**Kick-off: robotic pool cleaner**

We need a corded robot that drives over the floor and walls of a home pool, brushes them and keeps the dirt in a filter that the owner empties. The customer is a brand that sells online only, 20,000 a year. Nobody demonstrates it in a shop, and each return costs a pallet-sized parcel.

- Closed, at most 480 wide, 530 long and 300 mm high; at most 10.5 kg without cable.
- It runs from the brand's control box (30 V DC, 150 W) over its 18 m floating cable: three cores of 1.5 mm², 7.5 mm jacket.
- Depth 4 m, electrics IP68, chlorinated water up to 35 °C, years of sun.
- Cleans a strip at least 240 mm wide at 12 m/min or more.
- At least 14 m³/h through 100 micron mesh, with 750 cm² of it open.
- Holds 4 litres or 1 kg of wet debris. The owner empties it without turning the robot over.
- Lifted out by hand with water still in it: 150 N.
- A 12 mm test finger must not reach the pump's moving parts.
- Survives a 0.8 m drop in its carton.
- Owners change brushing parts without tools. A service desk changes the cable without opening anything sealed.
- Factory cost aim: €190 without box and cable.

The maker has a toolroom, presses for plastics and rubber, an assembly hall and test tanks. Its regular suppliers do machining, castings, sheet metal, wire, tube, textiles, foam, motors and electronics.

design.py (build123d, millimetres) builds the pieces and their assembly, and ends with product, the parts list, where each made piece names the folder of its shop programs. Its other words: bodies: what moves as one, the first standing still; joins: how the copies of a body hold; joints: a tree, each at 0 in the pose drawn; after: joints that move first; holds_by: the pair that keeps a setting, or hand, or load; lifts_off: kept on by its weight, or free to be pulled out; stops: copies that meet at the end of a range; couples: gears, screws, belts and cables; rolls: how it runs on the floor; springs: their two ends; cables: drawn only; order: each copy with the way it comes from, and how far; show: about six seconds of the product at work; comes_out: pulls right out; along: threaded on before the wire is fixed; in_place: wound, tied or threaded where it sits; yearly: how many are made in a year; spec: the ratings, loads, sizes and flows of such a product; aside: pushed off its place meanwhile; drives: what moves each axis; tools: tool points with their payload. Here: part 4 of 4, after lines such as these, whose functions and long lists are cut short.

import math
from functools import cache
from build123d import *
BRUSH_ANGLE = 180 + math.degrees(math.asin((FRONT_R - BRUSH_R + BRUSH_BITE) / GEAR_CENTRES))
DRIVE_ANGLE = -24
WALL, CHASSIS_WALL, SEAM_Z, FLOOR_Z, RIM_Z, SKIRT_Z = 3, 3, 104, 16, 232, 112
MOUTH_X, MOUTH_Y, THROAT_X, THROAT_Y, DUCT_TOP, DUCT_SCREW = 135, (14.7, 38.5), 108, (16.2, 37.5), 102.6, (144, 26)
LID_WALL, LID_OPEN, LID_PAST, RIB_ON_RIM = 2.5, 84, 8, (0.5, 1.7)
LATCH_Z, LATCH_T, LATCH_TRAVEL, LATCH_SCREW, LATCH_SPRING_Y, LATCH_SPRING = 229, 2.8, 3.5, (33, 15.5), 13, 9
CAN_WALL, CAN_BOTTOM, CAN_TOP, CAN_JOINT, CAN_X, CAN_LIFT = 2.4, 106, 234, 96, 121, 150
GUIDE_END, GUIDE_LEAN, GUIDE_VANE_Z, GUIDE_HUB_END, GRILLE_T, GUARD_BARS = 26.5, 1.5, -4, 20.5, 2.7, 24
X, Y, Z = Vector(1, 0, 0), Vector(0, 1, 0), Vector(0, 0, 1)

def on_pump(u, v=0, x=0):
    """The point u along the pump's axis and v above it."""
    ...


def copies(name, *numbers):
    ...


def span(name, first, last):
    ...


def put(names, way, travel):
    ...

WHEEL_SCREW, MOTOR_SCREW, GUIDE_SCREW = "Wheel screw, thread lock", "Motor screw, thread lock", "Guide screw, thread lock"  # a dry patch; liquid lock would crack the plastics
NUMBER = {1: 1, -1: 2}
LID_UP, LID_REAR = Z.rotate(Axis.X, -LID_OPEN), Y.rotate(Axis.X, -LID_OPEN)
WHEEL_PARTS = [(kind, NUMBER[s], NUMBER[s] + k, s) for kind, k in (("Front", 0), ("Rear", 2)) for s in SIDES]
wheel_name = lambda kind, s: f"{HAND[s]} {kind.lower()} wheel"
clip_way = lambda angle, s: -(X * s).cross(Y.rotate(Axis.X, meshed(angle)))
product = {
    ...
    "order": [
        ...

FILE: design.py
        put(span("Small screw", 22, 23), -LID_UP, 40),
        *[step for s, n in NUMBER.items() for step in (
            put(copies("Pinion", n, n + 2), X * s, 25),
            put(f"Shaft clip-{n}", clip_way(DRIVE_ANGLE, s), 12),
            put(f"Shaft clip-{n + 2}", clip_way(BRUSH_ANGLE, s), 12),
        )],
        *[step for kind, n, k, s in WHEEL_PARTS for step in (
            put(f"@{wheel_name(kind, s)}", X * s, 40),
            put(f"Wide washer-{k}", X * s, 25),
            put(f"{WHEEL_SCREW}-{k}", X * s, 35),
            put(f"{kind} trim-{n}", X * s, 30),
        )],
        *[{"put": [f"Brush-{n}"], "in_place": "wound"} for n in (1, 2)],
        put("@canister", Z, CAN_LIFT),
    ],
    "show": [
        {"move": {"filter handle": 72}, "seconds": 0.4},
        {"move": {"canister": 110}, "seconds": 0.7},
        {"move": {"canister": 0}, "seconds": 0.7},
        {"move": {"filter handle": 0, "latch": LATCH_TRAVEL}, "seconds": 0.4},
        {"move": {"lid": -LID_OPEN}, "seconds": 1},
        {"move": {"latch": 0}, "seconds": 0.2},
        {"move": {"roll": 600, "propeller": 7200}, "seconds": 3, "steady": True},
    ],
    # The size is that with the lid open. IP 68 and the ambient 58 C are those of the motor block; all else floods.
    # The pump moves about 19 m3/h, 16 of them through mouth and filter; the laps of lid and shell leave some 900 mm2 for the rest.
    # to stop, turn or back off, the controller halves the pump's speed, which leaves a quarter of the push.
    "spec": {
        "grams": 9500, "size": [430, 516, 600], "volts": 30, "watts": 150, "ip": 68, "depth_m": 4, "ambient": 58, "use": "outdoor, wet, swimming pool",
        "flows": [{"of": "water", "bar": 0.06, "in": [0, sum(MOUTH_Y) / 2, FLOOR_Z + 1], "out": list(on_pump(GUIDE_HUB_END - 6, -25)), "bore": 60}],
        "loads": [{"on": "Front handle-1", "newtons": 150, "way": [0, -1, 0]}],  # lifted out nose first, with the water in it
    },
}
